**Hand-over: visit to a builder of pump and compressor cabinets**

They need a three-pole AC magnetic contactor to start 5.5 kW motors, with one extra normally open contact for their control circuit. Their present units are too tall for a new, denser cabinet.

- **Volume and price:** 300,000 a year. Our factory cost should stay under 4 euros.
- **Electrical:** 400 V, 50 Hz, 12 A motor duty. Control voltage 220 V, 50 Hz; it must close from 85% and stand 110%. Impulse level 6 kV, pollution degree 3, to IEC 60947-4-1. Fuses and overload relay are separate, so it does not clear short circuits.
- **Duty:** one million operations, indoors, up to 40 °C in the cabinet.
- **Space:** units stand on a 45 mm pitch, so 45 mm wide at most. Height up to 80 mm, depth up to 90 mm from the mounting plate with the rail in place.
- **Mass:** 360 g at most. A metre of rail holds 22 units and its brackets are rated for 8 kg.
- **Mounting:** 35 x 7.5 mm hat rail, EN 60715, or two M4 screws in existing plates, 35 mm apart across and 55 to 60 mm apart in height.
- **Wiring:** screw terminals for one or two wires of 1 to 4 mm², tightened to 1.2 N m. A 4 mm² wire must hold against 60 N. Electricians carry a No. 2 cross-point driver and a 5.5 mm blade, with shanks up to 6 mm.
- **Safety:** IP20 against fingers at all terminals.
- **Service:** the coil must be changeable on site with those drivers. The state, open or closed, must show at the front.
- **Accessory:** our clip-on contact block goes on the front. It grips behind lips at least 17.4 mm across, on stems 13.8 mm across, and needs a pusher that moves with the contacts.

---

**What the cabinet asks for**

Four switched lanes have to fit in 45 mm. A pitch of 10.5 mm takes 42 mm and leaves the rest for side walls. The 6 kV impulse level asks for 5.5 mm of clearance, and 400 V at pollution degree 3 for 6.3 mm of creepage. The magnet's worst case is a hot coil at 85% voltage. The terminals' worst cases are 1.2 N m on the screw and 60 N on the wire.

**Contacts in front, magnet behind**

The magnet is 45 mm high and the contact strips measure 49 mm from end to end. One above the other they need 94 mm, over the 80 mm allowed. I put the contacts in front of the magnet and use the depth. A carrier moulded in PBT-GF30 slides straight back with the armature. PBT takes up little moisture, so the 0.2 mm guide play at the front stays open.

**Two short breaks in each lane**

Each lane has a copper bridge that lands on two fixed contacts. The gap is 3.5 mm at each break, 7 mm in all. A single break with the same total gap needs 7 mm plus overtravel, so 8.5 mm of stroke. Magnet pull falls roughly with the square of the gap, so it would start with about a third of the force. With two breaks the stroke is 5 mm.

The last 1.5 mm is overtravel: the carrier runs on and the contact springs alone press the tips. This is the reserve for wear over a million operations. The 16 tips are crowned silver-nickel discs, 4 mm across and 1 mm thick. With no short circuits to clear, I leave out arc splitter plates, which also helps the cost.

The bridge neck is 4.8 x 1.2 mm, so 12 A gives 2.1 A/mm². The fixed strip's tongue is 5.2 x 1.5 mm, 1.5 A/mm². I make the strips in brass. The tongue is about 14 mm long and loses only some 0.02 W at 12 A, so copper would add cost and a softer thread for no useful gain.

**Springs against magnet**

A contact spring of 0.35 mm stainless wire has a rate of 0.53 N/mm. Compressed 4.3 mm it gives 2.3 N as the tips touch, and 3.1 N after the overtravel. The return spring gives 0.305 N/mm x 9.6 mm = 2.9 N at rest and 4.5 N closed. The closed magnet therefore holds 4 x 3.1 + 4.5 = 17 N.

The magnet is a pair of E-shaped stacks of 0.5 mm electrical steel, 14 mm thick, with a 12 mm centre leg. The coil has 4,550 turns of 0.14 mm wire. At 220 V the peak flux is 220 / (4.44 x 50 x 4,550) = 0.218 mWb, or 1.3 T in the centre leg. A 20 mm stack would pull harder, but each millimetre adds about 11 g of steel and copper. That takes the unit from 320 to about 385 g, over the limit.

Aluminium shading rings in the two outer poles of the fixed core delay part of the flux, so the pull does not drop to zero twice a cycle. The fixed centre pole stands 0.15 mm back, so residual magnetism does not hold the armature. The armature hangs on a 2.5 mm pin with 0.2 mm of play in the carrier and can seat flat. Two rubber cushions behind the core take the blow.

**Keeping the lanes apart**

The carrier's plate crosses behind all four lanes, so the housing's partitions have to end in front of it. The carrier has fins that overlap them. With the contacts closed the overlap is still 1.7 mm, and the path from strip to strip, over both fins and round the partition, is over 7 mm. The plate, up to 36 mm high, also covers the bridges' openings toward the armature.

**One clamp, ten times**

All eight lane terminals and both coil terminals use the same M3.5 screw and captive washer. That makes three million of each a year, which suits the cost aim. At 1.2 N m the screw pulls about 1.2 / (0.2 x 0.0035) = 1,700 N. A 1.5 mm strip holds only two and a half threads, so a drawn collar brings the thread to 2.9 mm. Six turns lift the washer 3.6 mm, enough for a 4 mm² wire of 2.7 mm. The head takes a No. 2 cross or a 5.5 mm blade.

The white terminal guards have 6.3 mm holes for a 6 mm shank. The screw head can enter them; the washer cannot, so the screw stays captive. A prong splits each wire mouth into two entries of about 3.6 mm. One guard serves top and bottom, turned round, which saves a mould.

**A body that opens for the coil**

A one-piece body with a rear lid would have to come off the rail for a coil change. I split it across the depth. The base stays on the rail with the magnet core and coil; the contact housing comes off forwards after two screws. Both are PA6-GF30 V0, for stiffness and flame resistance.

**Rail, panel and front**

The rail recess is 35.5 mm. A fixed hook takes the upper lip and an acetal latch the lower one. The latch spring gives 3.6 N at rest and 7.3 N drawn back by 2.5 mm. For plates, a slot and a hole accept screws 54 to 60.5 mm apart.

The carrier's blue lugs stand out at the front when open and sink 5 mm when closed. They show the state and drive the clip-on block. The front cover carries the block's hooks.

**Making 300,000 a year**

- Plastic pieces are injection moulded. Base, housing, carrier, bobbin, cover and terminal guards need slides; the main walls and windows of the first four are drafted 0.5°. Cover and guards are unfilled PA6 V0, because their snaps must bend.
- Strips, bridges, washers and laminations are stamped. The core and armature poles are ground after riveting.
- Tips are pressed, sintered and welded on before silver plating.
- Clamp screws are cold headed, with rolled threads.
- Housing screws, rivets and the armature pin are bought.

**Order of assembly**

1. Press the terminals into the bobbin, wind, tape and solder, then add the clamps.
2. Pass each bridge through its carrier window on edge and turn it flat. Add the springs, then pin the armature on.
3. Slide the carrier into the housing from the rear. Only then push in the fixed contacts, since their tongues lie behind the bridges.
4. Fit latch, cushions, core, coil and return spring to the base.
5. Screw the housing on; clip on cover and guards, and press in the tag.

**Verdicts**

- **Width:** 45.0 mm nominal, the limit itself, so not shown once tolerance and moisture in the PA6 are added. Base and housing must be drawn narrower, and the moulds must be cut on the low side.
- **Height and depth:** met, 69.5 mm of 80, and 81.7 mm of 90 from the plate.
- **Mass:** met, about 320 g calculated of 360; 22 units put 7.0 kg on brackets rated for 8.
- **Cost:** not costed; to be worked out against the 4 euros before moulds are ordered.
- **12 A duty, 40 °C, one million operations:** to be tested.
- **Closing at 85%, standing 110%:** to be tested. I estimate 4.5 N of pull against 3.3 N of springs and friction when open, and 19.5 against 13.5 N at touch. Closed, the lowest pull is about 35 N against 17 N with 0.015 mm between the poles, but only 17.5 N with 0.025 mm. Flat grinding decides whether it hums. That last margin is 3% on an estimate, so the shading rings have to be resized for more.
- **6 kV and creepage:** to be tested; the path at the fins is over 7 mm.
- **Rail mounting:** the fit is met. The latch holds the rail with slight play and does not clamp it. Its catch is sloped, so its hold against a 60 N upward wire pull is to be tested. Some 58 mm in front of the rail, that pull puts about 100 N on the catch, and the slope turns it into up to 28 N of opening force against the spring's 3.6 N. Only friction is left to hold it, so the catch must be drawn with less slope.
- **Plate mounting:** the screw spacing is met. The upper screw lies behind a coil terminal, where a driver reaches it only at a slant from above, so driving it is to be tested; if the driver does not seat, the slot must move clear of the terminal. The lower one is reached through a wire mouth, so it has to be driven before the wires go in.
- **Wires, torque and drivers:** sizes met; torque to be tested. It loads the screw's 2.8 mm neck to about 280 N/mm² before twist, which C10C may not stand, so a stronger steel or thicker neck has to be settled first. The main wires cross in front of the coil screws, so the control wires have to be connected first. The barbs of a fixed contact should hold about 180 N against the 60 N pull, also to be tested, as is the wire's grip under the washer.
- **IP20:** to be tested at all terminals. With open wire mouths at the coil terminals, a finger from above could reach those two screw heads, so the coil guard has a prong 2 mm wide in each mouth. The entries beside it are about 3.4 mm wide. The test finger's tip is rounded to a radius of 2 mm and sinks 2 - √(2² - 1.7²) = 0.95 mm into them, while the nearest live metal lies 2.2 mm below the prong's top. Behind the prong the gap is only 1.7 mm.
- **Coil change:** met with the two drivers. I order the housing screws with a No. 2 recess, because 2.9 mm tapping screws usually have a No. 1. Wires in the lanes in front of the housing screws have to be loosened first, and the others too if they are too short to let the housing come forwards.
- **State and clip-on block:** met in nominal size; stems 13.8 mm, lips 17.4 mm or more. The upper lips sit right on the minimum, so their tolerance may only go upwards.

Nothing is sealed, so dust can reach the pole faces, where 0.01 mm of it can use up nearly all the magnet's spare hold. This stays open until the magnet has more pull or a dust shield. And there is no lock for the off position.

design.py (build123d, millimetres) builds the pieces and their assembly, and ends with product, the parts list, where each made piece names the folder of its shop programs. Its other words: bodies: what moves as one, the first standing still; joins: how the copies of a body hold; joints: a tree, each at 0 in the pose drawn; after: joints that move first; stops: copies that meet at the end of a range; couples: gears, screws, belts and cables; followers: pushed along until they touch; springs: their two ends; order: each copy with the way it comes from, and how far; show: about six seconds of the product at work; stands: false if it is held, hung or bolted down; mounted: what a wall, door or bench holds; yearly: how many are made in a year; spec: the ratings, loads, sizes and flows of such a product; tools: tool points with their payload; harnesses: wires and cables with their ends, holds and runs, cut to length. Part 1 of 2:

FILE: design.py
"""Three-pole AC contactor with one auxiliary contact: 12 A at 400 V, coil 220 V."""
from math import cos, radians, sin, tan

from build123d import *

# Mouldings and magnet are built about the magnet's axis: x across, y back from the housing's front, z up.
# Small pieces are built about their own middle, with z toward the front. An outline's corner (u, v, r) is rounded.
DRAFT, WALL, PLAY, CRUSH, BITE, BARB, EDGE = 0.5, 1.5, 0.2, 0.1, 0.3, 0.4, 0.4
SLOPE = tan(radians(DRAFT))
SIDES, CUT = (1, -1), Mode.SUBTRACT
HALF, TOP, AXIS = 22.5, 37, 32.5  # half width; top above the axis; axis above the floor
SEAM, COLLAR, RAIL_FLOOR, BACK = 34.5, 41.5, 66, 71
PITCH = 10.5
LANES = [PITCH * (k - 1.5) for k in range(4)]
PARTITIONS = [PITCH * k for k in (-1, 0, 1)]
CLAMP_Z, UPPER_Z, COIL_X = 20.25, 29.5, 16.4
TIES = [(s * LANES[2], s * UPPER_Z) for s in SIDES]  # the housing screws

# Contacts and clamps
STROKE, GAP = 5, 3.5
WIPE = STROKE - GAP
FLOOR, FLOOR_BACK = 15.8, 17.2  # the wall between contacts and magnet
STRIP, STRIP_Y, STRIP_W, TONGUE_W, BEND_R = 1.5, 10, 8.8, 5.2, 1.2
STRIP_END, STRIP_NECK, CRANK_Z, TONGUE_END = 24.6, 16.6, 14.2, 6.1
DROP = FLOOR - STRIP_Y - STRIP
TIP_D, TIP_H, TIP_CROWN, TIP_Z = 4, 1, 0.25, 8.6
LEDGE = FLOOR - STRIP - 2 * TIP_H - GAP
BRIDGE_END, BRIDGE_W, BRIDGE_T, NECK_W, PIP_D, PIP_H = 11, 6.4, 1.2, 4.8, 2.4, 0.6
THREAD, THREAD_PITCH, NUT_H = 3.5, 0.6, 1.4
CLAMP_TURNS = 6  # for one or two wires of 1 to 4 mm2, solid or stranded
SCREW_L, HEAD_D, HEAD_H, HEAD_R, NECK_D, NECK_L = 6.5, 5.8, 2.4, 1, 2.8, 1
RECESS, RECESS_W, RECESS_H, RECESS_CONE, SLOT_H = 4, 1, 1.7, (1.7, 2.9), 1  # cross recess H2, ISO 4757, with a slot for a 1 x 5.5 blade
WASHER_W, WASHER_L, WASHER_T, WASHER_R, WASHER_DROP, WASHER_BEND = 8.4, 6.6, 1, 0.5, 0.4, 15
WASHER_HOLE, WASHER_EYE, WASHER_COIN = 3.6, 3.2, 4  # as pierced; as staked; the staking punch
WASHER_FOOT = WASHER_W / 2 - WASHER_T * sin(radians(WASHER_BEND))
WASHER_KNEE = WASHER_FOOT - WASHER_DROP / tan(radians(WASHER_BEND))
PAD, TAIL_W, TAG_Z, TAG_L = 3.6, 2, 8.5, 5.5

# Carrier
TOWER_H, WING_BACK = 4.7, 26.5
TOWERS = [(1.2, 9.3, -3.2), (11.7, 20.3, -2.6)]  # from x, to x, front
LUG = [(8.5, -3), (8.5, -8, EDGE), (2.1, -8, EDGE), (2.1, -6.4, EDGE), (6.8, -6.4), (6.8, -3)]
WINDOW_W, WINDOW_Y, PLATE_BACK, CRADLE, CRADLE_H, PIN_D, PIN_L = 5.5, 0.9, 18.6, 2, 9, 2.5, 18
FIN_X, FIN_T, FIN_Y, FIN_Z, PLATE_Z, SPIGOT = TOWERS[0][0], 1.1, 10.5, 14, 18, 3.5

# Magnet and coil
STACK, E_HALF, YOKE, CENTRE_LEG, OUTER_LEG, POLE_Y, CORE_BACK, AIR_GAP = 14, 22.5, 6, 12, 7, 44, 62.5, 0.15
YOKE_BACK, PIN_Y, RIVET_D, RIVET_Z = PLATE_BACK + YOKE, PLATE_BACK + YOKE / 2, 2, E_HALF - OUTER_LEG / 2
CORE_RIVETS = [*((y, s * RIVET_Z) for y in (CORE_BACK - YOKE / 2, POLE_Y + 6) for s in SIDES), (CORE_BACK - YOKE / 2, 0)]
ARMATURE_RIVETS = [*((y, s * RIVET_Z) for y in (PIN_Y, POLE_Y - STROKE - 4) for s in SIDES), (YOKE_BACK + 4, 0)]
RING, RING_SET, RING_POLE, RING_BACK, UNDERCUT = 1.5, 1.3, 4, POLE_Y + 1.9, 0.2
CUSHION_D, CUSHION_T, CUSHION_Z, CUP_H, WELL_FLOOR = 5, 2.5, 9.5, 0.8, RAIL_FLOOR - WALL
SPOOL_Y, SPOOL_BACK, FLANGE_X, FLANGE_Z, CROWN = 36, CORE_BACK - YOKE, 15.6, 15, 0.15
SEAT = SPOOL_Y + WALL
TUBE_X, TUBE_Z, TUBE_R, BUILD, TAPE = 8.3, 7.3, 1, 7, 0.2
LEAD_Y, LEAD_Z, LEAD_W = SPOOL_Y + 0.8, 1, 1.2  # floor, middle and width of the grooves for the leads
COIL_FROM, COIL_TO = SEAT + CROWN, SPOOL_BACK - WALL
ARM_IN, ARM_OUT, ARM_TOP, POST_Z = 10.8, 20, UPPER_Z + PAD, 11.5

# Springs: wire, outside, active coils, free length, fitted length
RETURN_SPRING = (0.9, 22, 2, 21, SPOOL_Y - YOKE_BACK)
CONTACT_SPRING = (0.35, 3.8, 6, 11, LEDGE - BRIDGE_T - WINDOW_Y)
LATCH_SPRING = (0.4, 3.2, 7, 9.5, 7)

# Housing
HOUSING_SIDE = [(0, -31, 1), (COLLAR, -AXIS, 1), (COLLAR, 36.5, 1), (25.7, 36.3), (17, 31.6), (0, 31, 1)]
SIDE_WINDOW = [(COLLAR + 1, 19), (33, 19), (33, 17.7), (31.4, 17.7), (31.4, 13.7), (SEAM, 13.7), (SEAM, -13.2), (33, -13.2),
               (31.4, -14.2), (31.4, -18.2), (COLLAR + 1, -18.9)]
SIDE_SLOT = [(SEAM + 1, 2.4), (22.4, 2.2, 2.1), (22.4, -2.2, 2.1), (SEAM + 1, -2.4)]
INSIDE, DECK, LANE_BACK, LANE_END = 20.9, 25.4, 18, 33
LANE_HALF, LIP_HALF, SEAT_HALF, LIP, RIB_Y = 4.7, 4.2, 3.2, 1.3, 8.5
CHAMBER, CATCH_Y, BAR_Z, BAFFLE_X, BAFFLE_T, KEY, GUIDE_PLAY = DECK - WALL, 4.5, 6.2, 17.5, 1.3, 1.5, 0.35
KEYS = [*((x, s * CLAMP_Z) for x in PARTITIONS for s in SIDES), (0, 12)]  # six for the guards, one for the cover
EAR, EAR_R, TIE_HOLE, TIE_PILOT, TIE_L, RIDGE_X, RIDGE_Y, RIDGE_Z = 2.5, 3, 3.2, 2.4, 13, 20.35, 22, 28.5

# Front cover, tag and guards
FACE_HALF, PANEL_Y, PANEL_Z, APRON_Y, APRON_Z = 22.15, -2.7, 12.6, -0.9, 15.9
POCKET, POCKET_Y, CATCH_POCKET = (15.6, 19.7, 6.6, 10.6), -0.7, (-3.3, 3.3, 6.2, PANEL_Z)
FIELD, FIELD_DEEP, TOOTH_Z = (14.9, 21, -11.6, 11.6), 0.1, 8.2
HOOK_X, HOOK_STEM, HOOK_OUT, HOOK_Y, HOOK_BACK, HOOK_Z, SHELF_Z, RAMP_Z = 4.7, 6.9, 8.7, -7.8, -5.7, 5.2, 6.6, 14
BLOCK_Y, MARKER_X, MARKER_Z, MARKER_H, MARKER_T = -7.2, 11, -12.3, 7.3, 1
GUARD_T, GUARD_Z, GUARD_HOLE, GUARD_TUBE, FLAP_Y, FLAP_T = 1.2, (16.1, 26.7), 6.3, 3, 5.6, 0.9
PRONG, PRONG_Y = 2, 8  # parts a lane's mouth into two wire entries that no finger enters
VISOR = [(11.4, DECK + 0.25), (14.4, 30.7, 2), (21.3, 34.9, 2), (27.5, 35.5), (27.5, DECK + 0.05)]
VISOR_HALF, SLIT = 20.3, 1.8
LEAF, LEAF_Y = (18.4, VISOR_HALF - 0.7, DECK - 1, 33), 21.5  # the slot that frees a side wall, and its front end
SCOOPS = [(-COIL_X, 19), (LANES[2], 22.3), (COIL_X, 19)]  # x, end wall
HOOD_X, LABEL_X, HOOD_Y, HOOD_Z = 12.5, 12.1, 26.8, 35.2
COVER_ARM, COVER_ARM_T, GUARD_ARM, GUARD_ARM_T = (6.3, 10.3), 0.9, (23.75, 25), 1.1
PEG_X, PEG_D, PEG_L, SKIRT_T = 3.1, 2, 2.4, 1.3

# Base. Rail face: hat rail 35 x 7.5, EN 60715. Panel face: two M4 screws at 35 x 55 to 60.
RAIL_HALF, RAIL_SLOT, RAIL_REACH, RAIL_HOOK = 17.75, (1.15, 1.9), 1.8, 9  # the slot at the hook's root and tip
RAIL_EASE = (3.5, 1)  # lead-in on the lower pads, for swinging onto the rail
BOLT_X, BOLT_D, BOLT_Z, BOLT_SLOT, BOLT_LOW = 17.5, 4.6, 25.2, 6.5, -28.8
FOOT_IN, FOOT_OUT, FOOT_Y, FOOT_LEAN = 10.7, 22, 64, {1: 0.8, -1: 4.5}
RIB_X, RIB_TOP, RIB_UNDER, RIB_LOW, COLLAR_TOP, NOTCH_LOW, NOTCH_Y = 22.2, 18.3, 14.7, -17.1, 15.8, -12.2, 35.8
BASE_SIDE = [(RIB_X, RIB_TOP, 1), (RIB_X, RIB_UNDER, 0.8), (17.9, RIB_UNDER), (17.9, 10, 0.5), (21.6, 10, 0.6), (21.6, -9.4, 0.6),
             (17.9, -9.4, 0.5), (17.9, -14), (RIB_X, -14, 0.6), (RIB_X, RIB_LOW, 0.6)]
BOX_LOW, BOX_BACK, TOE_X, TOE_R = -25.5, 70.3, 14, 0.6
TOES = {s: [(FOOT_Y + 0.2 - lean, RIB_LOW + 0.5), (FOOT_Y + 0.2, low, TOE_R), (RAIL_FLOOR, low, TOE_R), (RAIL_FLOOR, RIB_LOW + 0.5)]
        for s, lean, low in ((1, 1, -30), (-1, 0.2, -AXIS))}  # the left one is the seat of a screw
HORN_X, HORN_Z, HORN_NOTCH = 20.6, ARM_TOP + PLAY, 6.4
HORN = [(SEAT, RIB_TOP - 1), (SEAT, HORN_Z), (35.2, HORN_Z), (SEAT, TOP), (38.8, TOP), (COLLAR - PLAY, HORN_Z), (COLLAR, RIB_TOP - 1)]
VENT_X, VENT_L, VENTS = 2.7, 4.5, [(52, WALL), (62.5, 0)]  # front edge, width of the ledge inside
WELL = [(10.8, 24.4), (10.8, 15.6), (16.3, 15.6), (16.3, 7.9), (19.9, 7.9)]
LATCH_X, LEG_X, LEG_Y, GUIDE_Z, LATCH_SEAT, LATCH_Y, LATCH_TRAVEL, PRY_Z = 5, 7.1, 68.2, -28, -19.5, 67.75, 2.5, -30.7
LATCH_REACH, LATCH_SLOT = 2.3, (0.75, 1.4)  # the sloped catch closes in behind the rail's lip
LUG_Z = LATCH_SEAT - LATCH_SPRING[4]


def rect(u0, u1, v0, v1, r=0):
    return [(u0, v0, r), (u1, v0, r), (u1, v1, r), (u0, v1, r)]


def centred(u, v, wide, high, r=0):
    return rect(u - wide / 2, u + wide / 2, v - high / 2, v + high / 2, r)


def placed(outline, su=1, sv=1, du=0):
    """An outline flipped by su and sv, and shifted by du."""
    return [(du + su * u, sv * v, *r) for u, v, *r in outline]


def mirrored(half):
    return half + placed(half, -1)[::-1]


def quartered(quarter):
    return mirrored(quarter + placed(quarter, 1, -1)[::-1])


def arch(x, foot, centre, r):
    """A round-topped outline that stands on z = foot, with draft on its flanks."""
    return placed(mirrored([(r + 0.1, foot), (r, centre + (r if centre > foot else -r), r - 0.1)]), du=x)


def section(axis, at):
    return {"X": Plane.YZ.offset(at), "Y": Plane.XZ.offset(-at), "Z": Plane.XY.offset(at)}[axis]


def draw_out(sketch, axis, start, end, mode, taper):
    way = Vector(*[(axis == a) * (end - start) for a in "XYZ"]).normalized()
    with BuildPart(mode=Mode.PRIVATE) as feature:
        extrude(sketch.sketch, amount=abs(end - start), dir=way)
        if taper:
            draft([f for f in feature.faces() if abs(f.normal_at().dot(way)) < 0.5], Plane(section(axis, start).origin, z_dir=way), taper)
    add(feature.part, mode=mode)


def prism(axis, outline, start, end, mode=Mode.ADD, taper=0):
    """Sketches an outline at start and extrudes it along the axis to end, narrowing by taper."""
    with BuildSketch(section(axis, start)) as sketch:
        Polygon(*[p[:2] for p in outline], align=None)
        for u, v, r in (p for p in outline if p[2:] and p[2]):
            fillet(sketch.vertices().sort_by_distance((u, v))[0], r)
    draw_out(sketch, axis, start, end, mode, taper)


def rod(axis, centre, d, start, end, mode=Mode.ADD, taper=0):
    with BuildSketch(section(axis, start)) as sketch:
        with Locations(centre):
            Circle(d / 2)
    draw_out(sketch, axis, start, end, mode, taper)


def lanes(s, mode):
    """The four lanes above (s = 1) or below the carrier, each with catch rails and grooved ribs for its fixed contact."""
    rib = [(LANE_HALF, RIB_Y), (LIP_HALF, STRIP_Y)]  # its slope leads thin wire under the washer and leaves room for thick
    seat = [(SEAT_HALF, STRIP_Y + STRIP), (SEAT_HALF, STRIP_Y + STRIP + LIP), (LANE_HALF, STRIP_Y + STRIP + LIP)]
    inner = [(LIP_HALF, -1), (LIP_HALF, CATCH_Y - PLAY), (LANE_HALF, CATCH_Y - PLAY), *rib, *seat, (LANE_HALF, FLOOR + PLAY)]
    fence = [(LANE_HALF, STRIP_Y)] if s > 0 else seat  # below, the seats run on and keep a finger from the strips
    mouth = [(LIP_HALF, -1), (LIP_HALF, LIP), (LANE_HALF, LIP), *rib, *fence, (LANE_HALF, LANE_BACK + 1)]
    for x in LANES:
        prism("Z", placed(mirrored(inner), du=x), s * LANE_END, s * TOWER_H, mode, DRAFT)
        prism("Z", placed(mirrored(mouth), du=x), s * LANE_END, s * DECK, mode, DRAFT)
        prism("Z", centred(x, STRIP_Y + STRIP / 2, STRIP_W, STRIP), s * LANE_END, s * STRIP_NECK, mode)


def rear_rooms(mode):
    """The magnet's chamber, and the open bays above and below it."""
    prism("Y", centred(0, 0, 2 * INSIDE, 3 * TOP), COLLAR, SEAM, mode, DRAFT)
    prism("Y", centred(0, 0, 2 * INSIDE, 2 * CHAMBER), COLLAR, FLOOR_BACK, mode, DRAFT)
    for s in SIDES:
        prism("Y", rect(-INSIDE, INSIDE, s * (DECK - 0.25), s * 1.5 * TOP), COLLAR, LANE_BACK, mode, DRAFT)


def tower_windows(start, end, taper=0):
    for s in SIDES:
        for x0, x1, _ in TOWERS:
            prism("Y", centred(s * (x0 + x1) / 2, 0, x1 - x0 + 2 * GUIDE_PLAY, 2 * (TOWER_H + GUIDE_PLAY)), start, end, CUT, taper)


def passages(mode):
    """The bridges enter here from the rear; the carrier's fins then run in the slits beside each partition"""
    for x in LANES:
        prism("Y", centred(x, 0, BRIDGE_W + 3 * PLAY, 2 * (BRIDGE_END + PLAY)), FLOOR_BACK, FIN_Y - PLAY, mode, DRAFT)
    for x in PARTITIONS:
        for s in SIDES:  # the slits run right through the lanes' ribs and leave no ledge in a bridge's way
            prism("Y", placed(rect(FIN_X / 2, FIN_X + FIN_T + GUIDE_PLAY, -FIN_Z - PLAY, FIN_Z + PLAY), s, du=x), FLOOR_BACK, RIB_Y - PLAY, mode, DRAFT)


def side_openings(mode, out):
    for s in SIDES:
        for outline in (SIDE_WINDOW, SIDE_SLOT):
            prism("X", outline, s * (BAFFLE_X + BAFFLE_T + PLAY), s * out, mode)


def rail_x(z):
    """The face of the catch rail on the housing's side wall, at height z."""
    return LANES[3] + LIP_HALF - (LANE_END - abs(z)) * SLOPE


def snap_arms(z0, z1, thick, slope=0):
    """Two arms whose barbs catch behind the rails of the housing's side walls; sloped ones let go when pulled"""
    rail = rail_x((z0 + z1) / 2)
    x, crest = rail - PLAY / 2, CATCH_Y + slope * (BARB + PLAY / 2)
    arm = [(x - thick, 0), (x, 0), (x, CATCH_Y), (rail + BARB, crest), (rail + BARB, crest + 0.3),
           (x - 0.1, crest + WALL), (x - thick + 0.1, crest + WALL)]
    for s in SIDES:
        prism("Z", placed(arm, s), z0, z1)


def make_housing():
    out = BAFFLE_X + BAFFLE_T
    baffle = [(INSIDE + PLAY, POST_Z), (INSIDE + PLAY, POST_Z + WALL), (out, POST_Z + WALL), (out, DECK - 1), (BAFFLE_X, DECK - 1), (BAFFLE_X, POST_Z)]
    thinned = (SEAM - FLOOR_BACK) * SLOPE
    screen = rect(BAFFLE_X + thinned, out - thinned, POST_Z + WALL + PLAY, CHAMBER - PLAY)
    ridge = [(INSIDE, RIDGE_Z), (RIDGE_X, RIDGE_Z), (RIDGE_X, RIDGE_Z + 0.6), (INSIDE, RIDGE_Z + 1.6)]
    with BuildPart() as part:
        prism("X", HOUSING_SIDE, -HALF, HALF)
        prism("Y", centred(0, 0, 2 * HALF, 3 * TOP), COLLAR, 0, Mode.INTERSECT, DRAFT)
        flanks = part.faces().sort_by(Axis.X)
        fillet(flanks[0].edges() + flanks[-1].edges(), EDGE)
        rear_rooms(CUT)
        for s in SIDES:
            lanes(s, CUT)
            for t in SIDES:  # baffles that close the side windows, guide the carrier's wings and hold the bobbin down
                prism("Y", placed(baffle, s, t), FLOOR_BACK, SEAM, taper=DRAFT)
            prism("Y", placed(screen, s), SEAM, SEAT - PLAY)  # screens the tail of a coil terminal
            prism("Y", placed(ridge, s), RIDGE_Y, HOOD_Y)  # catch for the coil guard
        prism("Y", centred(0, 0, 2 * INSIDE, 2 * BAR_Z), 0, CATCH_Y)  # front guide of the carrier
        tower_windows(FLOOR_BACK, 0, DRAFT)
        passages(CUT)
        for x, z in KEYS:
            prism("Y", centred(x, z, PITCH / 2, KEY + PLAY), 0, KEY + PLAY, CUT)
        for s, (x, z) in zip(SIDES, TIES):  # ears for the housing screws
            prism("Y", arch(x, s * (DECK - 1), z, EAR_R), SEAM - EAR, SEAM)
            rod("Y", (x, z), TIE_HOLE, SEAM - EAR, SEAM, CUT)
        side_openings(CUT, HALF)
    return part.part


def base_body():
    prism("Y", mirrored(BASE_SIDE), COLLAR, RAIL_FLOOR, taper=DRAFT)
    prism("Y", rect(-HALF, HALF, RIB_LOW, COLLAR_TOP), COLLAR, SEAM, taper=DRAFT)
    prism("Y", rect(-RIB_X, RIB_X, RIB_UNDER - 1, RIB_TOP, 1), COLLAR, NOTCH_Y, taper=DRAFT)
    prism("Y", mirrored([(ARM_OUT - 1, RAIL_HALF), (HOOD_X + PLAY, RIB_TOP + 0.7, 2.5), (HOOD_X, TOP, 0.8)]), SEAT, BOX_BACK)
    prism("Y", mirrored([(HOOD_X, RIB_LOW + 1), (HOOD_X - PLAY, BOX_LOW, 1)]), SEAM, RAIL_FLOOR)
    prism("Y", rect(PLAY - INSIDE, INSIDE - PLAY, BOX_LOW, RIB_LOW + 1), SEAM, SEAT)  # closes the housing's chamber
    prism("Y", rect(-HALF, HALF, RIB_UNDER, TOP), SEAM, NOTCH_Y, CUT)
    prism("Y", rect(-ARM_OUT - PLAY, ARM_OUT + PLAY, -POST_Z - WALL - PLAY, TOP), SEAM, SEAT, CUT)  # seat of the bobbin
    prism("Y", rect(PLAY - ARM_IN, ARM_IN - PLAY, WELL[0][1], DECK), SEAM, SEAT)
    for s in SIDES:
        prism("Y", rect(s * (ARM_OUT + PLAY), s * HALF, RIB_LOW, NOTCH_LOW), SEAM, NOTCH_Y, CUT)
        with BuildPart(mode=Mode.PRIVATE) as horn:  # wall behind a coil terminal, notched for a screwdriver
            prism("X", HORN, s * (HOOD_X - 0.5), s * HORN_X)
            prism("Z", rect(-HORN_X, HORN_X, 0, BACK), RIB_TOP - 1, TOP, Mode.INTERSECT, DRAFT)
            prism("Y", rect(0, s * (HOOD_X + PLAY), HORN_Z, TOP), SEAM, SEAT, CUT)
            rod("Y", (s * (COIL_X + PLAY), TOP + 0.1), HORN_NOTCH, SEAM, COLLAR, CUT)
        add(horn.part)
        prism("Y", rect(s * (COIL_X - 2.6), s * (COIL_X + 2.6), RIB_TOP + WALL, HORN_Z - 1, WALL), SEAT, COLLAR - 1.2, CUT)  # room for the screw


def base_feet():
    for s in SIDES:
        with BuildPart(mode=Mode.PRIVATE) as foot:
            prism("Y", placed([(FOOT_IN, RAIL_HALF), (FOOT_OUT, RAIL_HALF), (FOOT_OUT, TOP, 2), (FOOT_IN, TOP)], s), FOOT_Y, BACK, taper=DRAFT)
            prism("X", [(FOOT_Y, RAIL_HALF), (FOOT_Y + FOOT_LEAN[s], TOP), (FOOT_Y, TOP)], -HALF, HALF, CUT)
            fillet([e for e in foot.faces().sort_by(Axis.Y)[0].edges() if abs(e.center().X) > HOOD_X and e.center().Z > BOLT_Z], 0.7)
        add(foot.part)
        out, guide = FOOT_OUT - 0.1, LEG_X + PLAY + WALL
        prism("X", TOES[s], s * TOE_X, s * out)
        prism("Y", rect(0, s * TOE_X, BOX_LOW, RIB_LOW + 1), WELL_FLOOR, RAIL_FLOOR)
        prism("Y", rect(0, s * guide, GUIDE_Z, BOX_LOW), WELL_FLOOR, RAIL_FLOOR)
        heel = [(out, BOX_LOW)] if s > 0 else [(out, TOE_R - AXIS), (TOE_X, TOE_R - AXIS), (TOE_X, BOX_LOW)]
        pad = [(LATCH_X + PLAY, -RAIL_HALF), (out, -RAIL_HALF), *heel, (guide, BOX_LOW), (guide, GUIDE_Z), (LATCH_X + PLAY, GUIDE_Z)]
        prism("Y", placed(pad, s), RAIL_FLOOR, BACK, taper=DRAFT)
        prism("Y", rect(s * guide, s * (out - WALL), BOX_LOW + WALL, -RAIL_HALF - WALL - EDGE), BACK, RAIL_FLOOR + PLAY, CUT, DRAFT)
        prism("Z", rect(0, s * (LEG_X + PLAY), RAIL_FLOOR, LEG_Y + PLAY), GUIDE_Z, -RAIL_HALF, CUT)  # groove for the latch
    prism("X", [(BACK - RAIL_EASE[0], -RAIL_HALF), (BACK, -RAIL_HALF), (BACK, -RAIL_HALF - RAIL_EASE[1])], -HALF, HALF, CUT)
    prism("Y", centred(BOLT_X, BOLT_Z + BOLT_SLOT / 2, BOLT_D + 0.1, BOLT_D + BOLT_SLOT, BOLT_D / 2), BACK, FOOT_Y - 1, CUT, DRAFT)
    rod("Y", (-BOLT_X, BOLT_LOW), BOLT_D, BACK, FOOT_Y - 1, CUT, DRAFT)


def base_hollows():
    """The well for the magnet, and the coring from the rear"""
    prism("Y", quartered(WELL), SEAM, WELL_FLOOR, CUT, DRAFT)
    prism("Y", rect(WALL - HOOD_X, HOOD_X - WALL, DECK, TOP - WALL), BACK, SEAT + WALL, CUT, DRAFT)
    prism("Y", rect(WALL - FOOT_OUT, FOOT_OUT - WALL, RAIL_HALF + WALL, BOLT_Z - BOLT_D / 2 - WALL), BACK, RAIL_FLOOR + WALL, CUT, DRAFT)
    prism("Y", rect(WALL - HOOD_X, BOLT_X - BOLT_D / 2 - WALL, RAIL_HALF + WALL, TOP - WALL), BACK, RAIL_FLOOR + PLAY, CUT, DRAFT)
    prism("Y", rect(WALL - FOOT_OUT, 0, RAIL_HALF + WALL, UPPER_Z), BACK, LEG_Y, CUT, DRAFT)
    for s, (x, z) in zip(SIDES, TIES):
        prism("Y", arch(x, s * (DECK - 1), z, EAR_R), SEAM, SEAM + TIE_L, taper=DRAFT * (s > 0))
        rod("Y", (x, z), TIE_PILOT + 0.1, SEAM, SEAM + TIE_L - WALL, CUT, DRAFT)
        for t in SIDES:
            prism("Y", placed(rect(STACK / 2 + PLAY, WELL[3][0] + PLAY, WELL[3][1], WELL[3][1] + WALL), s, t), WELL_FLOOR, SPOOL_BACK + PLAY, taper=DRAFT)
        prism("Y", rect(-WALL / 2, WALL / 2, s * (E_HALF + PLAY), s * (DECK - 1)), WELL_FLOOR, SPOOL_BACK + PLAY, taper=DRAFT)
        rod("Y", (0, s * CUSHION_Z), CUSHION_D + 2.6, WELL_FLOOR, WELL_FLOOR - CUP_H)
        rod("Y", (0, s * CUSHION_Z), CUSHION_D + 0.6, WELL_FLOOR, WELL_FLOOR - CUP_H, CUT)


def make_base():
    (root, tip), reach = (RAIL_FLOOR + slot for slot in RAIL_SLOT), RAIL_HALF - RAIL_REACH
    with BuildPart() as part:
        base_body()
        base_feet()
        base_hollows()
        prism("Y", rect(-VENT_X - WALL, VENT_X + WALL, TOP - 2 * WALL, TOP - 1), SEAT, VENTS[0][0] + VENT_L + WALL, taper=DRAFT)
        for y, ledge in VENTS:
            prism("Z", rect(-VENT_X, VENT_X, y, y + VENT_L), TOP, TOP - WALL - EDGE, CUT)
            prism("Z", rect(-VENT_X, VENT_X, y, y + VENT_L - ledge), TOP, TOP - 2 * WALL, CUT)
        # fixed hook for the rail over a window that frees it from the mould; seat of the latch spring
        prism("X", [(root, RAIL_HALF), (tip, reach), (tip + 0.6, reach), (BOX_BACK, RAIL_HALF)], -RAIL_HOOK, RAIL_HOOK)
        prism("Y", rect(-RAIL_HOOK, RAIL_HOOK, reach, RAIL_HALF), WELL_FLOOR, RAIL_FLOOR, CUT)
        prism("Y", centred(0, (GUIDE_Z + LUG_Z) / 2, LATCH_SPRING[1] + 2 * PLAY, LUG_Z - GUIDE_Z), RAIL_FLOOR, LATCH_Y + LATCH_SPRING[1] / 2)
    return part.part


def make_rail_latch():
    front, rear, (root, tip), nose = RAIL_FLOOR + 0.15, BACK - 0.15, (RAIL_FLOOR + slot for slot in LATCH_SLOT), LATCH_REACH - RAIL_HALF
    bar, window, slit = rear - 1.3, LATCH_SPRING[1] / 2 + 0.5, LEG_X - 1
    side = [(front, -RAIL_HALF), (root, -RAIL_HALF), (tip, nose), (tip + EDGE, nose), (rear, -RAIL_HALF), (rear, -AXIS), (bar, -AXIS), (bar, PRY_Z), (front, GUIDE_Z)]
    leg = [(LATCH_X, -RAIL_HALF), (LEG_X, -RAIL_HALF), (LEG_X, GUIDE_Z), (LEG_X + PLAY + BARB, GUIDE_Z), (LEG_X + PLAY + BARB, GUIDE_Z - EDGE),
           (LEG_X - PLAY, GUIDE_Z - 2), (slit, GUIDE_Z - 2), (slit, LATCH_SEAT), (LATCH_X, LATCH_SEAT)]
    with BuildPart() as part:
        prism("X", side, -LATCH_X, LATCH_X)
        for face in (front, rear):  # window for the spring; its lower end takes a screwdriver
            prism("Y", rect(-window, window, PRY_Z, LATCH_SEAT), face, LATCH_Y, CUT, DRAFT)
        for s in SIDES:  # barbed legs: guide and outer stop
            prism("Y", placed(leg, s), front, LEG_Y)
        rod("Z", (0, LATCH_Y), 2.1, LATCH_SEAT + 1, LUG_Z + LATCH_TRAVEL)  # spring guide and inner stop
    return part.part


def make_carrier():
    cradle, wing, root, relief = STACK / 2 + PLAY, TOWERS[1][1], PLATE_BACK - 0.5, TOWER_H * SLOPE
    with BuildPart() as part:
        for s in SIDES:
            for (x0, x1, front), x in zip(TOWERS, LANES[2:]):
                prism("Z", placed([(x0, root), (x0, front, EDGE), (x1, front, EDGE), (x1, root)], s), 0, TOWER_H, taper=DRAFT)
                # window for a bridge and its spring, and coring at both ends
                prism("Z", rect(s * x - WINDOW_W / 2 - relief, s * x + WINDOW_W / 2 + relief, WINDOW_Y - relief, LEDGE + relief), TOWER_H, 0, CUT, DRAFT)
                for ends in ((front + LIP, WINDOW_Y - 1), (LEDGE + WALL, FLOOR_BACK - PLAY)):
                    prism("Z", rect(s * x - WINDOW_W / 2, s * x + WINDOW_W / 2, *ends, EDGE), TOWER_H, WALL / 2, CUT, DRAFT)
            prism("Z", placed(LUG, s), 0, TOWER_H - 0.1, taper=DRAFT)
            prism("Z", rect(s * (wing - WALL), s * wing, root, WING_BACK), 0, POST_Z - PLAY, taper=DRAFT)  # rear guide, and wing for an interlock
            for back, high in ((YOKE_BACK, CRADLE_H), (YOKE_BACK + WALL, SPIGOT)):  # cradle, with seat and spigot for the return spring
                prism("Z", rect(s * cradle, s * (cradle + CRADLE), root, back), 0, high, taper=DRAFT)
            for x in PARTITIONS:  # fins that overlap the partitions over the whole stroke and keep the arcs apart
                prism("Z", placed(rect(FIN_X, FIN_X + FIN_T, FIN_Y, root), s, du=x), 0, FIN_Z, taper=DRAFT)
        for half, high in ((wing, POST_Z - PLAY), (PITCH + FIN_X + WALL, PLATE_Z)):  # plate that screens the armature from the contacts
            prism("Z", rect(-half, half, FLOOR_BACK, PLATE_BACK), 0, high, taper=DRAFT)
        mirror(about=Plane.XY)
        for x in LANES:  # spring pips and pin holes
            rod("Y", (x, 0), PIP_D, WINDOW_Y - PIP_H, WINDOW_Y + 1)
        rod("X", (PIN_Y, 0), PIN_D + PLAY, -PITCH, PITCH, CUT)  # the armature floats here and so seats flat
        for s in SIDES:
            rod("X", (PIN_Y, 0), PIN_D + 2 * PLAY, s * PITCH, s * HALF, CUT)
    return part.part


def make_front_cover():
    hook = [(HOOK_X, APRON_Y), (HOOK_X, HOOK_Y, EDGE), (HOOK_OUT, HOOK_Y, EDGE), (HOOK_OUT, HOOK_BACK), (HOOK_STEM, HOOK_BACK), (HOOK_STEM, APRON_Y)]
    shelf, end = [(HOOK_OUT, -HOOK_Z, EDGE), (HOOK_OUT, -SHELF_Z)], APRON_Z - PLAY
    with BuildPart() as part:
        prism("Y", centred(0, 0, 2 * FACE_HALF, 2 * PANEL_Z, 0.6), 0, PANEL_Y, taper=DRAFT)
        fillet(part.faces().sort_by(Axis.Y)[0].edges(), EDGE)
        prism("Y", centred(0, 0, 2 * FACE_HALF, 2 * APRON_Z), 0, APRON_Y, taper=DRAFT)
        for half, top in ((HOOK_X, end), (PANEL_Z, RAMP_Z)):  # ramps and hooks for an add-on block
            prism("X", [(PANEL_Y, PANEL_Z - 1), (PANEL_Y, PANEL_Z), (APRON_Y, top), (APRON_Y, PANEL_Z - 1)], -half, half)
        for s in SIDES:
            prism("Z", placed(hook, s), HOOK_Z, end)
            prism("Z", rect(s * HOOK_STEM, s * HOOK_OUT, HOOK_BACK, PANEL_Y), HOOK_Z, SHELF_Z)
        prism("X", [(HOOK_Y, end - 0.8), (HOOK_Y + 0.6, end - 0.3), (PANEL_Y, end), (HOOK_Y, end)], -HALF, HALF, CUT)
        prism("Y", mirrored(shelf + [(HOOK_STEM, -SHELF_Z), (HOOK_STEM, -end)]), APRON_Y, HOOK_BACK)
        prism("Y", mirrored(shelf + [(MARKER_X - PLAY, -SHELF_Z, 0.8), (MARKER_X - PLAY, -end, 0.6)]), HOOK_BACK, BLOCK_Y)
        tower_windows(PANEL_Y, 0)
        for s, t in ((1, 1), (1, -1), (-1, -1)):
            prism("Y", placed(rect(*POCKET), s, t), PANEL_Y, POCKET_Y, CUT)
        prism("Y", rect(*CATCH_POCKET), PANEL_Y, POCKET_Y, CUT)
        prism("X", [(PANEL_Y, CATCH_POCKET[2]), (POCKET_Y, CATCH_POCKET[2]), (POCKET_Y, TOOTH_Z)], *CATCH_POCKET[:2])
        prism("Y", rect(*FIELD), PANEL_Y, PANEL_Y + FIELD_DEEP, CUT)
        prism("Y", centred(*KEYS[-1], 2 * FIN_X, KEY), 0, KEY)  # it fits one way up only
        for s in SIDES:  # coring, holes for the tag, and walls between arc chambers and clamps
            prism("Y", rect(s * SLIT / 2, s * (HOOK_STEM - WALL), WALL - end, -SHELF_Z), 0, HOOK_BACK + EDGE, CUT, DRAFT)
            rod("Y", (s * PEG_X, MARKER_Z), PEG_D, BLOCK_Y, HOOK_BACK + EDGE, CUT)
            snap_arms(*[s * z for z in COVER_ARM], COVER_ARM_T, slope=1)
            for x in LANES:
                prism("Y", centred(x, s * (end - SKIRT_T / 2), 2 * (LIP_HALF - GUIDE_PLAY), SKIRT_T), 0, STRIP_Y - PLAY / 2, taper=DRAFT)
    return part.part


def make_marker_tag():
    with BuildPart() as part:
        prism("Z", centred(0, 0, 2 * MARKER_X, MARKER_H, EDGE), 0, MARKER_T)
        fillet(part.faces().sort_by(Axis.Z)[-1].edges(), 0.25)
        for s in SIDES:  # square pegs, whose corners crush in round holes
            prism("Z", centred(s * PEG_X, 0, 0.8 * PEG_D, 0.8 * PEG_D), 0, -PEG_L)
        chamfer(part.edges().group_by(Axis.Z)[0], 0.3)
    return part.part


def make_terminal_guard():
    with BuildPart() as part:
        prism("Y", rect(-FACE_HALF, FACE_HALF, *GUARD_Z, 0.6), 0, -GUARD_T)
        fillet(part.faces().sort_by(Axis.Y)[0].edges(), EDGE)
        prism("Y", centred(0, CLAMP_Z, 2 * LANES[3], KEY), 0, KEY)
        for x in LANES:
            prism("Y", centred(x, GUARD_Z[1] - FLAP_T / 2, 2 * LIP_HALF - 0.3, FLAP_T), 0, FLAP_Y, taper=DRAFT)
            prism("Y", centred(x, GUARD_Z[1] - FLAP_T, PRONG, 2 * FLAP_T), 0, PRONG_Y, taper=DRAFT)
            rod("Y", (x, CLAMP_Z), GUARD_HOLE + 1.6, 0, GUARD_TUBE)
            rod("Y", (x, CLAMP_Z), GUARD_HOLE, -GUARD_T, GUARD_TUBE, CUT, DRAFT)
        snap_arms(*GUARD_ARM, GUARD_ARM_T)
    return part.part


def make_coil_guard():
    nose, rear, low = VISOR[0][0], VISOR[-1][0], DECK + 1.2
    root, crest = VISOR_HALF - PLAY, VISOR_HALF + BARB
    barb = [(root, RIDGE_Z + PLAY), (crest, RIDGE_Z - BARB), (crest, RIDGE_Z - 0.7), (root, RIDGE_Z - 2.4)]
    with BuildPart() as part:
        prism("X", VISOR, -VISOR_HALF, VISOR_HALF)
        prism("Y", centred(0, 0, 2 * VISOR_HALF, 3 * TOP), rear, nose, Mode.INTERSECT, DRAFT)
        prism("Y", centred(0, TOP, 2 * (LABEL_X + PLAY), TOP), rear, HOOD_Y - 0.1, CUT)
        for x in PARTITIONS:
            prism("Y", centred(x, TOP, SLIT, TOP), nose, LANE_BACK + 0.1, CUT, DRAFT)
        for x, wall in SCOOPS:
            prism("Y", arch(x, TOP, UPPER_Z, GUARD_HOLE / 2 + 0.1), nose, wall, CUT, DRAFT)
            rod("Y", (x, UPPER_Z), GUARD_HOLE, wall - 1, rear, CUT, DRAFT)
        # coring from the rear; springy side walls, whose sloped barbs catch under the housing's ridges
        prism("Y", rect(0.5 - HOOD_X, HOOD_X - 0.5, low, HOOD_Z - WALL), HOOD_Y, SCOOPS[1][1] + WALL, CUT)
        for x0, x1 in ((0.5 - HOOD_X, SLIT / 2), (PITCH - SLIT / 2, HOOD_X - 0.5)):
            prism("Y", rect(x0, x1, low, ARM_TOP - 0.7), SCOOPS[1][1] + WALL, LANE_BACK + WALL, CUT, DRAFT)
        prism("X", [(LANE_BACK + 2, low + 0.1), (nose + 2.4, low + 0.3), (nose + 4, UPPER_Z), (LANE_BACK + 2, ARM_TOP - 1.1)], LANES[1] - 3, LANES[1] + 3, CUT)
        for s in SIDES:
            prism("Y", placed(rect(*LEAF), s), rear, LEAF_Y, CUT, DRAFT)
            prism("Y", placed(barb, s), rear, rear - 3)
            # a prong above the clamp parts the coil terminal's mouth into two wire entries
            prism("Y", centred(s * COIL_X, HORN_Z + PRONG / 2, PRONG, PRONG), rear, SPOOL_Y - STRIP - 1, taper=DRAFT)
    return part.part


def hood(inset, low):
    """The sloping block that carries the coil's rating, or the hollow in it."""
    with BuildPart(mode=Mode.PRIVATE) as block:
        prism("Y", rect(inset - LABEL_X, LABEL_X - inset, low, TOP + 1), SEAT, HOOD_Y, taper=DRAFT)
        prism("X", [(HOOD_Y, HOOD_Z - inset), (SEAT, TOP - inset), (SEAT, TOP + 1), (HOOD_Y, TOP + 1)], -HALF, HALF, CUT)
        fillet(block.faces().sort_by(Axis.Z)[-1].edges().sort_by(Axis.X)[::3], EDGE if inset else 1)
    return block.part


def make_bobbin():
    flank = [(TUBE_X, TUBE_Z - 0.1, TUBE_R), (TUBE_X, 0.1 - TUBE_Z, TUBE_R)]
    nest = THREAD + STRIP - 2 * CRUSH
    with BuildPart() as part:
        add(hood(0, DECK + 0.1))
        add(hood(LABEL_X - ARM_IN, DECK - 1), mode=CUT)
        # spool, cup for the return spring and arms for the terminals
        for face, edge, middle in ((SPOOL_Y, SEAT, COIL_FROM), (SPOOL_BACK, COIL_TO + CROWN, COIL_TO)):
            prism("Z", [(FLANGE_X, face), (FLANGE_X, edge), (0, middle), (-FLANGE_X, edge), (-FLANGE_X, face)], -FLANGE_Z, FLANGE_Z)
        prism("Y", [(0, TUBE_Z), *flank, (0, -TUBE_Z), *placed(flank, -1)[::-1]], SEAT, SPOOL_BACK)
        rod("Y", (0, 0), RETURN_SPRING[1] + 2.6, SPOOL_Y, SEAM)
        rod("Y", (0, 0), RETURN_SPRING[1] + 0.6, SPOOL_Y, SEAM, CUT)
        prism("Y", centred(0, 0, STACK + 4 * PLAY, CENTRE_LEG + 4 * PLAY), SPOOL_Y, SPOOL_BACK, CUT, DRAFT)
        prism("Y", centred(0, 0, STACK + 8 * PLAY, CENTRE_LEG + 8 * PLAY), SPOOL_Y, SEAT, CUT, 20)  # lead-in for the armature
        for s in SIDES:
            prism("Y", rect(s * ARM_IN, s * ARM_OUT, -POST_Z - WALL, ARM_TOP), SEAT, SPOOL_Y)
            prism("Y", rect(s * (COIL_X + TAIL_W / 2), s * ARM_OUT, POST_Z + WALL, CHAMBER), SPOOL_Y, SEAT, CUT)  # room for the housing's screen
            for t in SIDES:  # posts under the housing's baffles
                prism("Y", placed(rect(COIL_X - 2.5, ARM_OUT, POST_Z, POST_Z + WALL), s, t), SPOOL_Y, SEAM)
            prism("Y", rect(s * ARM_IN, s * ARM_OUT, CHAMBER, UPPER_Z - PAD - CRUSH), SPOOL_Y, SEAM)  # ledge that takes the screw's torque
            for z, wide in ((POST_Z, TAIL_W + CRUSH), (DECK, TAIL_W + 1)):
                prism("Y", centred(s * COIL_X, z, wide, 4), SPOOL_Y, SEAM, CUT)
            prism("Y", centred(s * COIL_X, UPPER_Z, nest, nest, WALL), SPOOL_Y, SEAT, CUT)  # its flats crush on the terminal's collar
            # a lead lies sunk in the flange, clear of the turns, and passes to the front through a notch
            prism("X", centred(LEAD_Y + 1, LEAD_Z, 2, LEAD_W), s * TUBE_X, s * ARM_OUT, CUT)
            prism("Y", rect(s * (TUBE_X + BUILD - 1), s * ARM_OUT, LEAD_Z - WALL, LEAD_Z + WALL), SPOOL_Y, COIL_FROM, CUT)
    return part.part


def coil_layer(inner, outer):
    with BuildPart() as part:
        for build, mode in ((outer, Mode.ADD), (inner, CUT)):
            prism("Y", centred(0, 0, 2 * (TUBE_X + build), 2 * (TUBE_Z + build), TUBE_R + build), COIL_FROM, COIL_TO, mode)
    return part.part


def make_winding():
    return coil_layer(0, BUILD)


def make_coil_tape():
    return coil_layer(BUILD, BUILD + TAPE)


def e_stack(back, pole, centre, rivets):
    """A riveted E of laminations: its yoke's back lies at y = back, its outer and centre pole faces at y = pole and centre."""
    root = back + (YOKE if pole > back else -YOKE)
    half = [(back, E_HALF, 1), (pole, E_HALF), (pole, E_HALF - OUTER_LEG), (root, E_HALF - OUTER_LEG), (root, CENTRE_LEG / 2), (centre, CENTRE_LEG / 2)]
    prism("X", half + placed(half, 1, -1)[::-1], -STACK / 2, STACK / 2)
    for place in rivets:
        rod("X", place, RIVET_D + 0.1, -STACK, STACK, CUT)


def make_core(stock=0):
    """The centre pole stands back by AIR_GAP, so that the closed magnet does not stick."""
    with BuildPart() as part:
        e_stack(CORE_BACK, POLE_Y - stock, POLE_Y + AIR_GAP - stock, CORE_RIVETS)
        for s in SIDES:
            prism("X", placed(rect(POLE_Y - 1, RING_BACK, E_HALF - RING_POLE, E_HALF - RING_POLE - RING), 1, s), -STACK, STACK, CUT)
            for z in (E_HALF, E_HALF - RING_POLE):  # the ring is coined into these grooves
                prism("X", centred(RING_BACK - RING_SET / 2, s * z, RING_SET, 2 * UNDERCUT), -STACK, STACK, CUT)
    return part.part


def make_armature(stock=0):
    with BuildPart() as part:
        e_stack(PLATE_BACK, POLE_Y - STROKE + stock, POLE_Y - STROKE + stock, ARMATURE_RIVETS)
        rod("X", (PIN_Y, 0), PIN_D, -STACK, STACK, CUT)
    return part.part


def ring_plan(staked):
    """The outside and the eye of the shading ring, as staked or as blanked."""
    eye, bar = (RING_POLE - 2 * UNDERCUT, RING + UNDERCUT) if staked else (RING_POLE + 0.1, RING - 0.1)
    return centred(0, 0, STACK + 2 * (PLAY + RING), eye + 2 * bar, 1), centred(0, 0, STACK + 2 * PLAY, eye)


def make_shading_ring(staked=True):
    with BuildPart() as part:
        for outline, mode in zip(ring_plan(staked), (Mode.ADD, CUT)):
            prism("Z", outline, 0, RING_SET if staked else RING, mode)
    return part.part


def make_cushion():  # drawn free; the core squeezes it by a fifth
    with BuildPart() as part:
        rod("Z", (0, 0), CUSHION_D, 0, CUSHION_T)
    return part.part


def tapped_collar():
    rod("Z", (0, 0), THREAD + STRIP, 0, -NUT_H)
    rod("Z", (0, 0), THREAD, -NUT_H, STRIP, CUT)


def contact_plan(end):
    """The fixed contact from the front, about its screw, with the tongue's end at y = end."""
    pad, neck = STRIP_W / 2, STRIP_NECK - CLAMP_Z
    # the barbs bite into the housing's grooves, the second deeper than the first
    barbs = [corner for v, bite in ((2.5, BITE), (-0.8, BITE / 2)) for corner in ((pad, v), (pad + bite, v), (pad, v - STRIP))]
    return mirrored([(pad, STRIP_END - CLAMP_Z), *barbs, (pad, neck + 1), (pad - 0.5, neck), (TONGUE_W / 2, neck), (TONGUE_W / 2, end, 1.5)])


def make_fixed_contact():
    inner, outer = CRANK_Z - CLAMP_Z - STRIP / 2, CRANK_Z - CLAMP_Z + STRIP / 2
    top, end = STRIP_END - CLAMP_Z, TONGUE_END - CLAMP_Z
    with BuildPart() as part:
        prism("X", [(top, 0), (top, STRIP), (inner, STRIP, BEND_R + STRIP), (inner, STRIP - DROP, BEND_R), (end, STRIP - DROP), (end, -DROP),
                    (outer, -DROP, BEND_R + STRIP), (outer, 0, BEND_R)], -STRIP_W, STRIP_W)
        prism("Z", contact_plan(end), -DROP, STRIP, Mode.INTERSECT)
        tapped_collar()
    return part.part


BRIDGE = quartered([(BRIDGE_W / 2, BRIDGE_END, 1.5), (BRIDGE_W / 2, TOWER_H + PLAY, 0.3), (NECK_W / 2, TOWER_H + PLAY, 0.3)])


def make_bridge():
    with BuildPart() as part:
        prism("Z", BRIDGE, 0, BRIDGE_T)
        rod("Z", (0, 0), PIP_D, BRIDGE_T, BRIDGE_T + PIP_H)  # half-sheared seat for the spring
        rod("Z", (0, 0), PIP_D, 0, PIP_H, CUT)
    return part.part


def make_contact_tip():  # crowned, so that a tilted bridge still makes near the middle
    with BuildPart() as part:
        with BuildSketch(Plane.XZ):
            with BuildLine():
                Polyline((0, TIP_H), (0, 0), (TIP_D / 2, 0), (TIP_D / 2, TIP_H - TIP_CROWN))
                TangentArc((0, TIP_H), (TIP_D / 2, TIP_H - TIP_CROWN), tangent=(1, 0))
            make_face()
        revolve(axis=Axis.Z)
    return part.part


def terminal_plan(end):
    """The coil terminal from the front, about its screw, with the solder tag's end at y = end."""
    return mirrored([(WASHER_W / 2, PAD), (WASHER_W / 2, -PAD), (TAIL_W / 2, -PAD, 0.5), (TAIL_W / 2, end)])


def make_coil_terminal():  # its tag points to the front, clear of the winder and the coil
    inner, outer = TAG_Z - UPPER_Z + STRIP / 2, TAG_Z - UPPER_Z - STRIP / 2
    with BuildPart() as part:
        prism("X", [(PAD, STRIP), (PAD, 0), (outer, 0, BEND_R + STRIP), (outer, TAG_L), (inner, TAG_L), (inner, STRIP, BEND_R)], -2 * PAD, 2 * PAD)
        prism("Z", terminal_plan(outer), 0, TAG_L, Mode.INTERSECT)
        tapped_collar()
    return part.part


def washer_face(up, beyond=0):
    """Knee and edge of the washer's section, up above its underside and drawn on beyond the edge."""
    a = radians(WASHER_BEND)
    return [(WASHER_KNEE + up * tan(a / 2), up, 2 * WASHER_T + up),
            (WASHER_FOOT + up * sin(a) + beyond * cos(a), up * cos(a) - beyond * sin(a) - WASHER_DROP)]


def make_clamp_washer(staked=True):
    """An arched clamp plate that the lane's walls keep from turning. It is captive in the screw's neck, so it lifts and can rock."""
    with BuildPart() as part:
        prism("Y", mirrored(washer_face(WASHER_T) + washer_face(0)[::-1]), -WASHER_L / 2, WASHER_L / 2)
        fillet([e for e in part.edges() if abs(e.center().X) > WASHER_FOOT + 0.1 and e.length < 2 * WASHER_T], WASHER_R)
        rod("Z", (0, 0), WASHER_EYE if staked else WASHER_HOLE, 0, WASHER_T, CUT)
        if staked:
            rod("Z", (0, 0), WASHER_COIN, 0, WASHER_T / 2, CUT)
    return part.part


CROSS = quartered([(RECESS_W / 2, RECESS / 2), (RECESS_W / 2, RECESS_W / 2), (RECESS / 2, RECESS_W / 2)])


def pan_screw(head, d, length, point):
    with BuildPart() as part:
        rod("Z", (0, 0), head, 0, HEAD_H)
        fillet(part.edges().group_by(Axis.Z)[-1], HEAD_R)
        rod("Z", (0, 0), d, 0, -length)
        chamfer(part.edges().group_by(Axis.Z)[0], point)
        prism("Z", CROSS, HEAD_H, HEAD_H - RECESS_H, CUT)  # the wings end square, not on a slope
        with Locations((0, 0, HEAD_H - RECESS_H / 2)):
            Cone(RECESS_CONE[0] / 2, RECESS_CONE[1] / 2, RECESS_H, mode=CUT)
    return part.part


def make_clamp_screw():  # its head passes into the guard's hole; its washer does not, so it stays in
    with BuildPart() as part:
        add(pan_screw(HEAD_D, THREAD, SCREW_L, 0.2))
        prism("Z", centred(0, 0, 2 * HEAD_D, RECESS_W), HEAD_H, HEAD_H - SLOT_H, CUT)
        rod("Z", (0, 0), THREAD, 0, -NECK_L, CUT)
        rod("Z", (0, 0), NECK_D, 0, -NECK_L)
    return part.part


def make_housing_screw():  # tapping screw 2.9 x 13, ordered with recess H2
    return pan_screw(5.5, 2.9, TIE_L, 1.1)


def coil_spring(wire, outer, coils, free, fitted):
    with BuildPart() as part:
        rod("Z", (0, 0), outer, 0, fitted)
        rod("Z", (0, 0), outer - 2 * wire, 0, fitted, CUT)
    return part.part


def make_return_spring():
    return coil_spring(*RETURN_SPRING)


def make_contact_spring():
    return coil_spring(*CONTACT_SPRING)


def make_latch_spring():
    return coil_spring(*LATCH_SPRING)


def make_rivet():  # solid rivet 2 x 18, as set through a grip of 14
    head, high = 1.75 * RIVET_D, 0.6 * RIVET_D
    with BuildPart() as part:
        rod("Z", (0, 0), head, high, -STACK - high)
        fillet(part.edges().filter_by(GeomType.CIRCLE), high - 0.05)
        rod("Z", (0, 0), head, 0, -STACK, CUT)
        rod("Z", (0, 0), RIVET_D, 0, -STACK)
    return part.part

def make_armature_pin():  # its three grooves are drawn as a raised band
    with BuildPart() as part:
        rod("Z", (0, 0), PIN_D, 0, PIN_L)
        chamfer(part.edges().filter_by(GeomType.CIRCLE), PIN_D / 10)
        rod("Z", (0, 0), PIN_D + CRUSH, PIN_L / 3, 2 * PIN_L / 3)
    return part.part


def point(x, y, z):
    return [x, y, z + AXIS]


def at(x, y, z, turn=0, tilt=90):
    """Places a small piece with its z toward the front (tilt 90) or the rear (-90)."""
    return Location(point(x, y, z)) * Rot(tilt, 0, 0) * Rot(0, 0, turn)


ENDS = [(x, s) for s in SIDES for x in LANES]
CLAMPS = [(x, STRIP_Y, s * CLAMP_Z) for x, s in ENDS] + [(-s * COIL_X, SPOOL_Y - STRIP, UPPER_Z) for s in SIDES]

if __name__ == "__main__":
    mid, across = Location((0, 0, AXIS)), Rot(0, 90, 0)
    guard, contact, bridge, tip = make_terminal_guard(), make_fixed_contact(), make_bridge(), make_contact_tip()
    washer, screw, terminal, ring = make_clamp_washer(), make_clamp_screw(), make_coil_terminal(), make_shading_ring()
    spring, cushion, rivet, housing_screw = make_contact_spring(), make_cushion(), make_rivet(), make_housing_screw()
    assembly = Compound(children=[
        mid * make_base(),  # Base-1
        mid * make_housing(),  # Housing-1
        mid * make_front_cover(),  # Front cover-1
        *[mid * Rot(0, turn, 0) * guard for turn in (0, 180)],  # Terminal guard
        mid * make_coil_guard(),  # Coil guard-1
        at(0, BLOCK_Y, MARKER_Z) * make_marker_tag(),  # Marker tag-1
        *[at(x, SEAM - EAR, z) * housing_screw for x, z in TIES],  # Housing screw
        mid * make_carrier(),  # Carrier-1
        mid * make_armature(),  # Armature-1
        Location(point(-PIN_L / 2, PIN_Y, 0)) * across * make_armature_pin(),  # Armature pin-1
        *[at(x, LEDGE, 0) * bridge for x in LANES],  # Bridge
        *[at(x, LEDGE - BRIDGE_T, 0) * spring for x in LANES],  # Contact spring
        *[at(x, STRIP_Y + STRIP, s * CLAMP_Z, 90 - 90 * s) * contact for x, s in ENDS],  # Fixed contact
        *[at(x, FLOOR - STRIP, s * TIP_Z) * tip for x, s in ENDS],  # Contact tip
        *[at(x, LEDGE, s * TIP_Z, tilt=-90) * tip for x, s in ENDS],  # Contact tip
        *[at(x, y - WASHER_DROP, z) * washer for x, y, z in CLAMPS],  # Clamp washer
        *[at(x, y - WASHER_DROP - WASHER_T, z) * screw for x, y, z in CLAMPS],  # Clamp screw
        mid * make_core(),  # Core-1
        *[Location(point(STACK / 2, y, z)) * across * rivet for y, z in CORE_RIVETS + ARMATURE_RIVETS],  # Rivet
        *[at(0, RING_BACK, s * (E_HALF - RING_POLE / 2)) * ring for s in SIDES],  # Shading ring
        *[at(0, WELL_FLOOR, s * CUSHION_Z) * cushion for s in SIDES],  # Cushion
        mid * make_bobbin(),  # Bobbin-1
        mid * make_winding(),  # Winding-1
        mid * make_coil_tape(),  # Coil tape-1
        *[at(-s * COIL_X, SPOOL_Y, UPPER_Z) * terminal for s in SIDES],  # Coil terminal
        at(0, SPOOL_Y, 0) * make_return_spring(),  # Return spring-1
        mid * make_rail_latch(),  # Rail latch-1
        Location(point(0, LATCH_Y, LUG_Z)) * make_latch_spring(),  # Latch spring-1
    ])


def copies(name, first, last):
    return [f"{name}-{n}" for n in range(first, last + 1)]


def made(name, material, finish, **more):
    return {name: {"folder": name.lower().replace(" ", "_"), "material": material, "finish": finish, **more}}


def put(names, way=None, travel=0, **more):
    return {"put": names, **({"from": way, "travel": travel} if way else {}), **more}


def thread(male, start, end):
    return [{"male": male, "d": THREAD, "pitch": THREAD_PITCH, "from": [0, 0, start], "to": [0, 0, end]}]


BLACK, WHITE = "#222527 plastic", "#f2f5f5 plastic"
FRONT, REAR, UP, DOWN, RIGHT = [0, -1, 0], [0, 1, 0], [0, 0, 1], [0, 0, -1], [1, 0, 0]
POLES = list(enumerate(LANES, 1))  # L1, L2, L3 and the auxiliary contact
SCREWS = list(enumerate(CLAMPS, 1))  # eight in the lanes, two for the coil
STRIPS = list(enumerate(copies("Fixed contact", 1, 8) + copies("Coil terminal", 1, 2), 1))

product = {
    "name": "Three-pole AC contactor",
    "yearly": 300000,
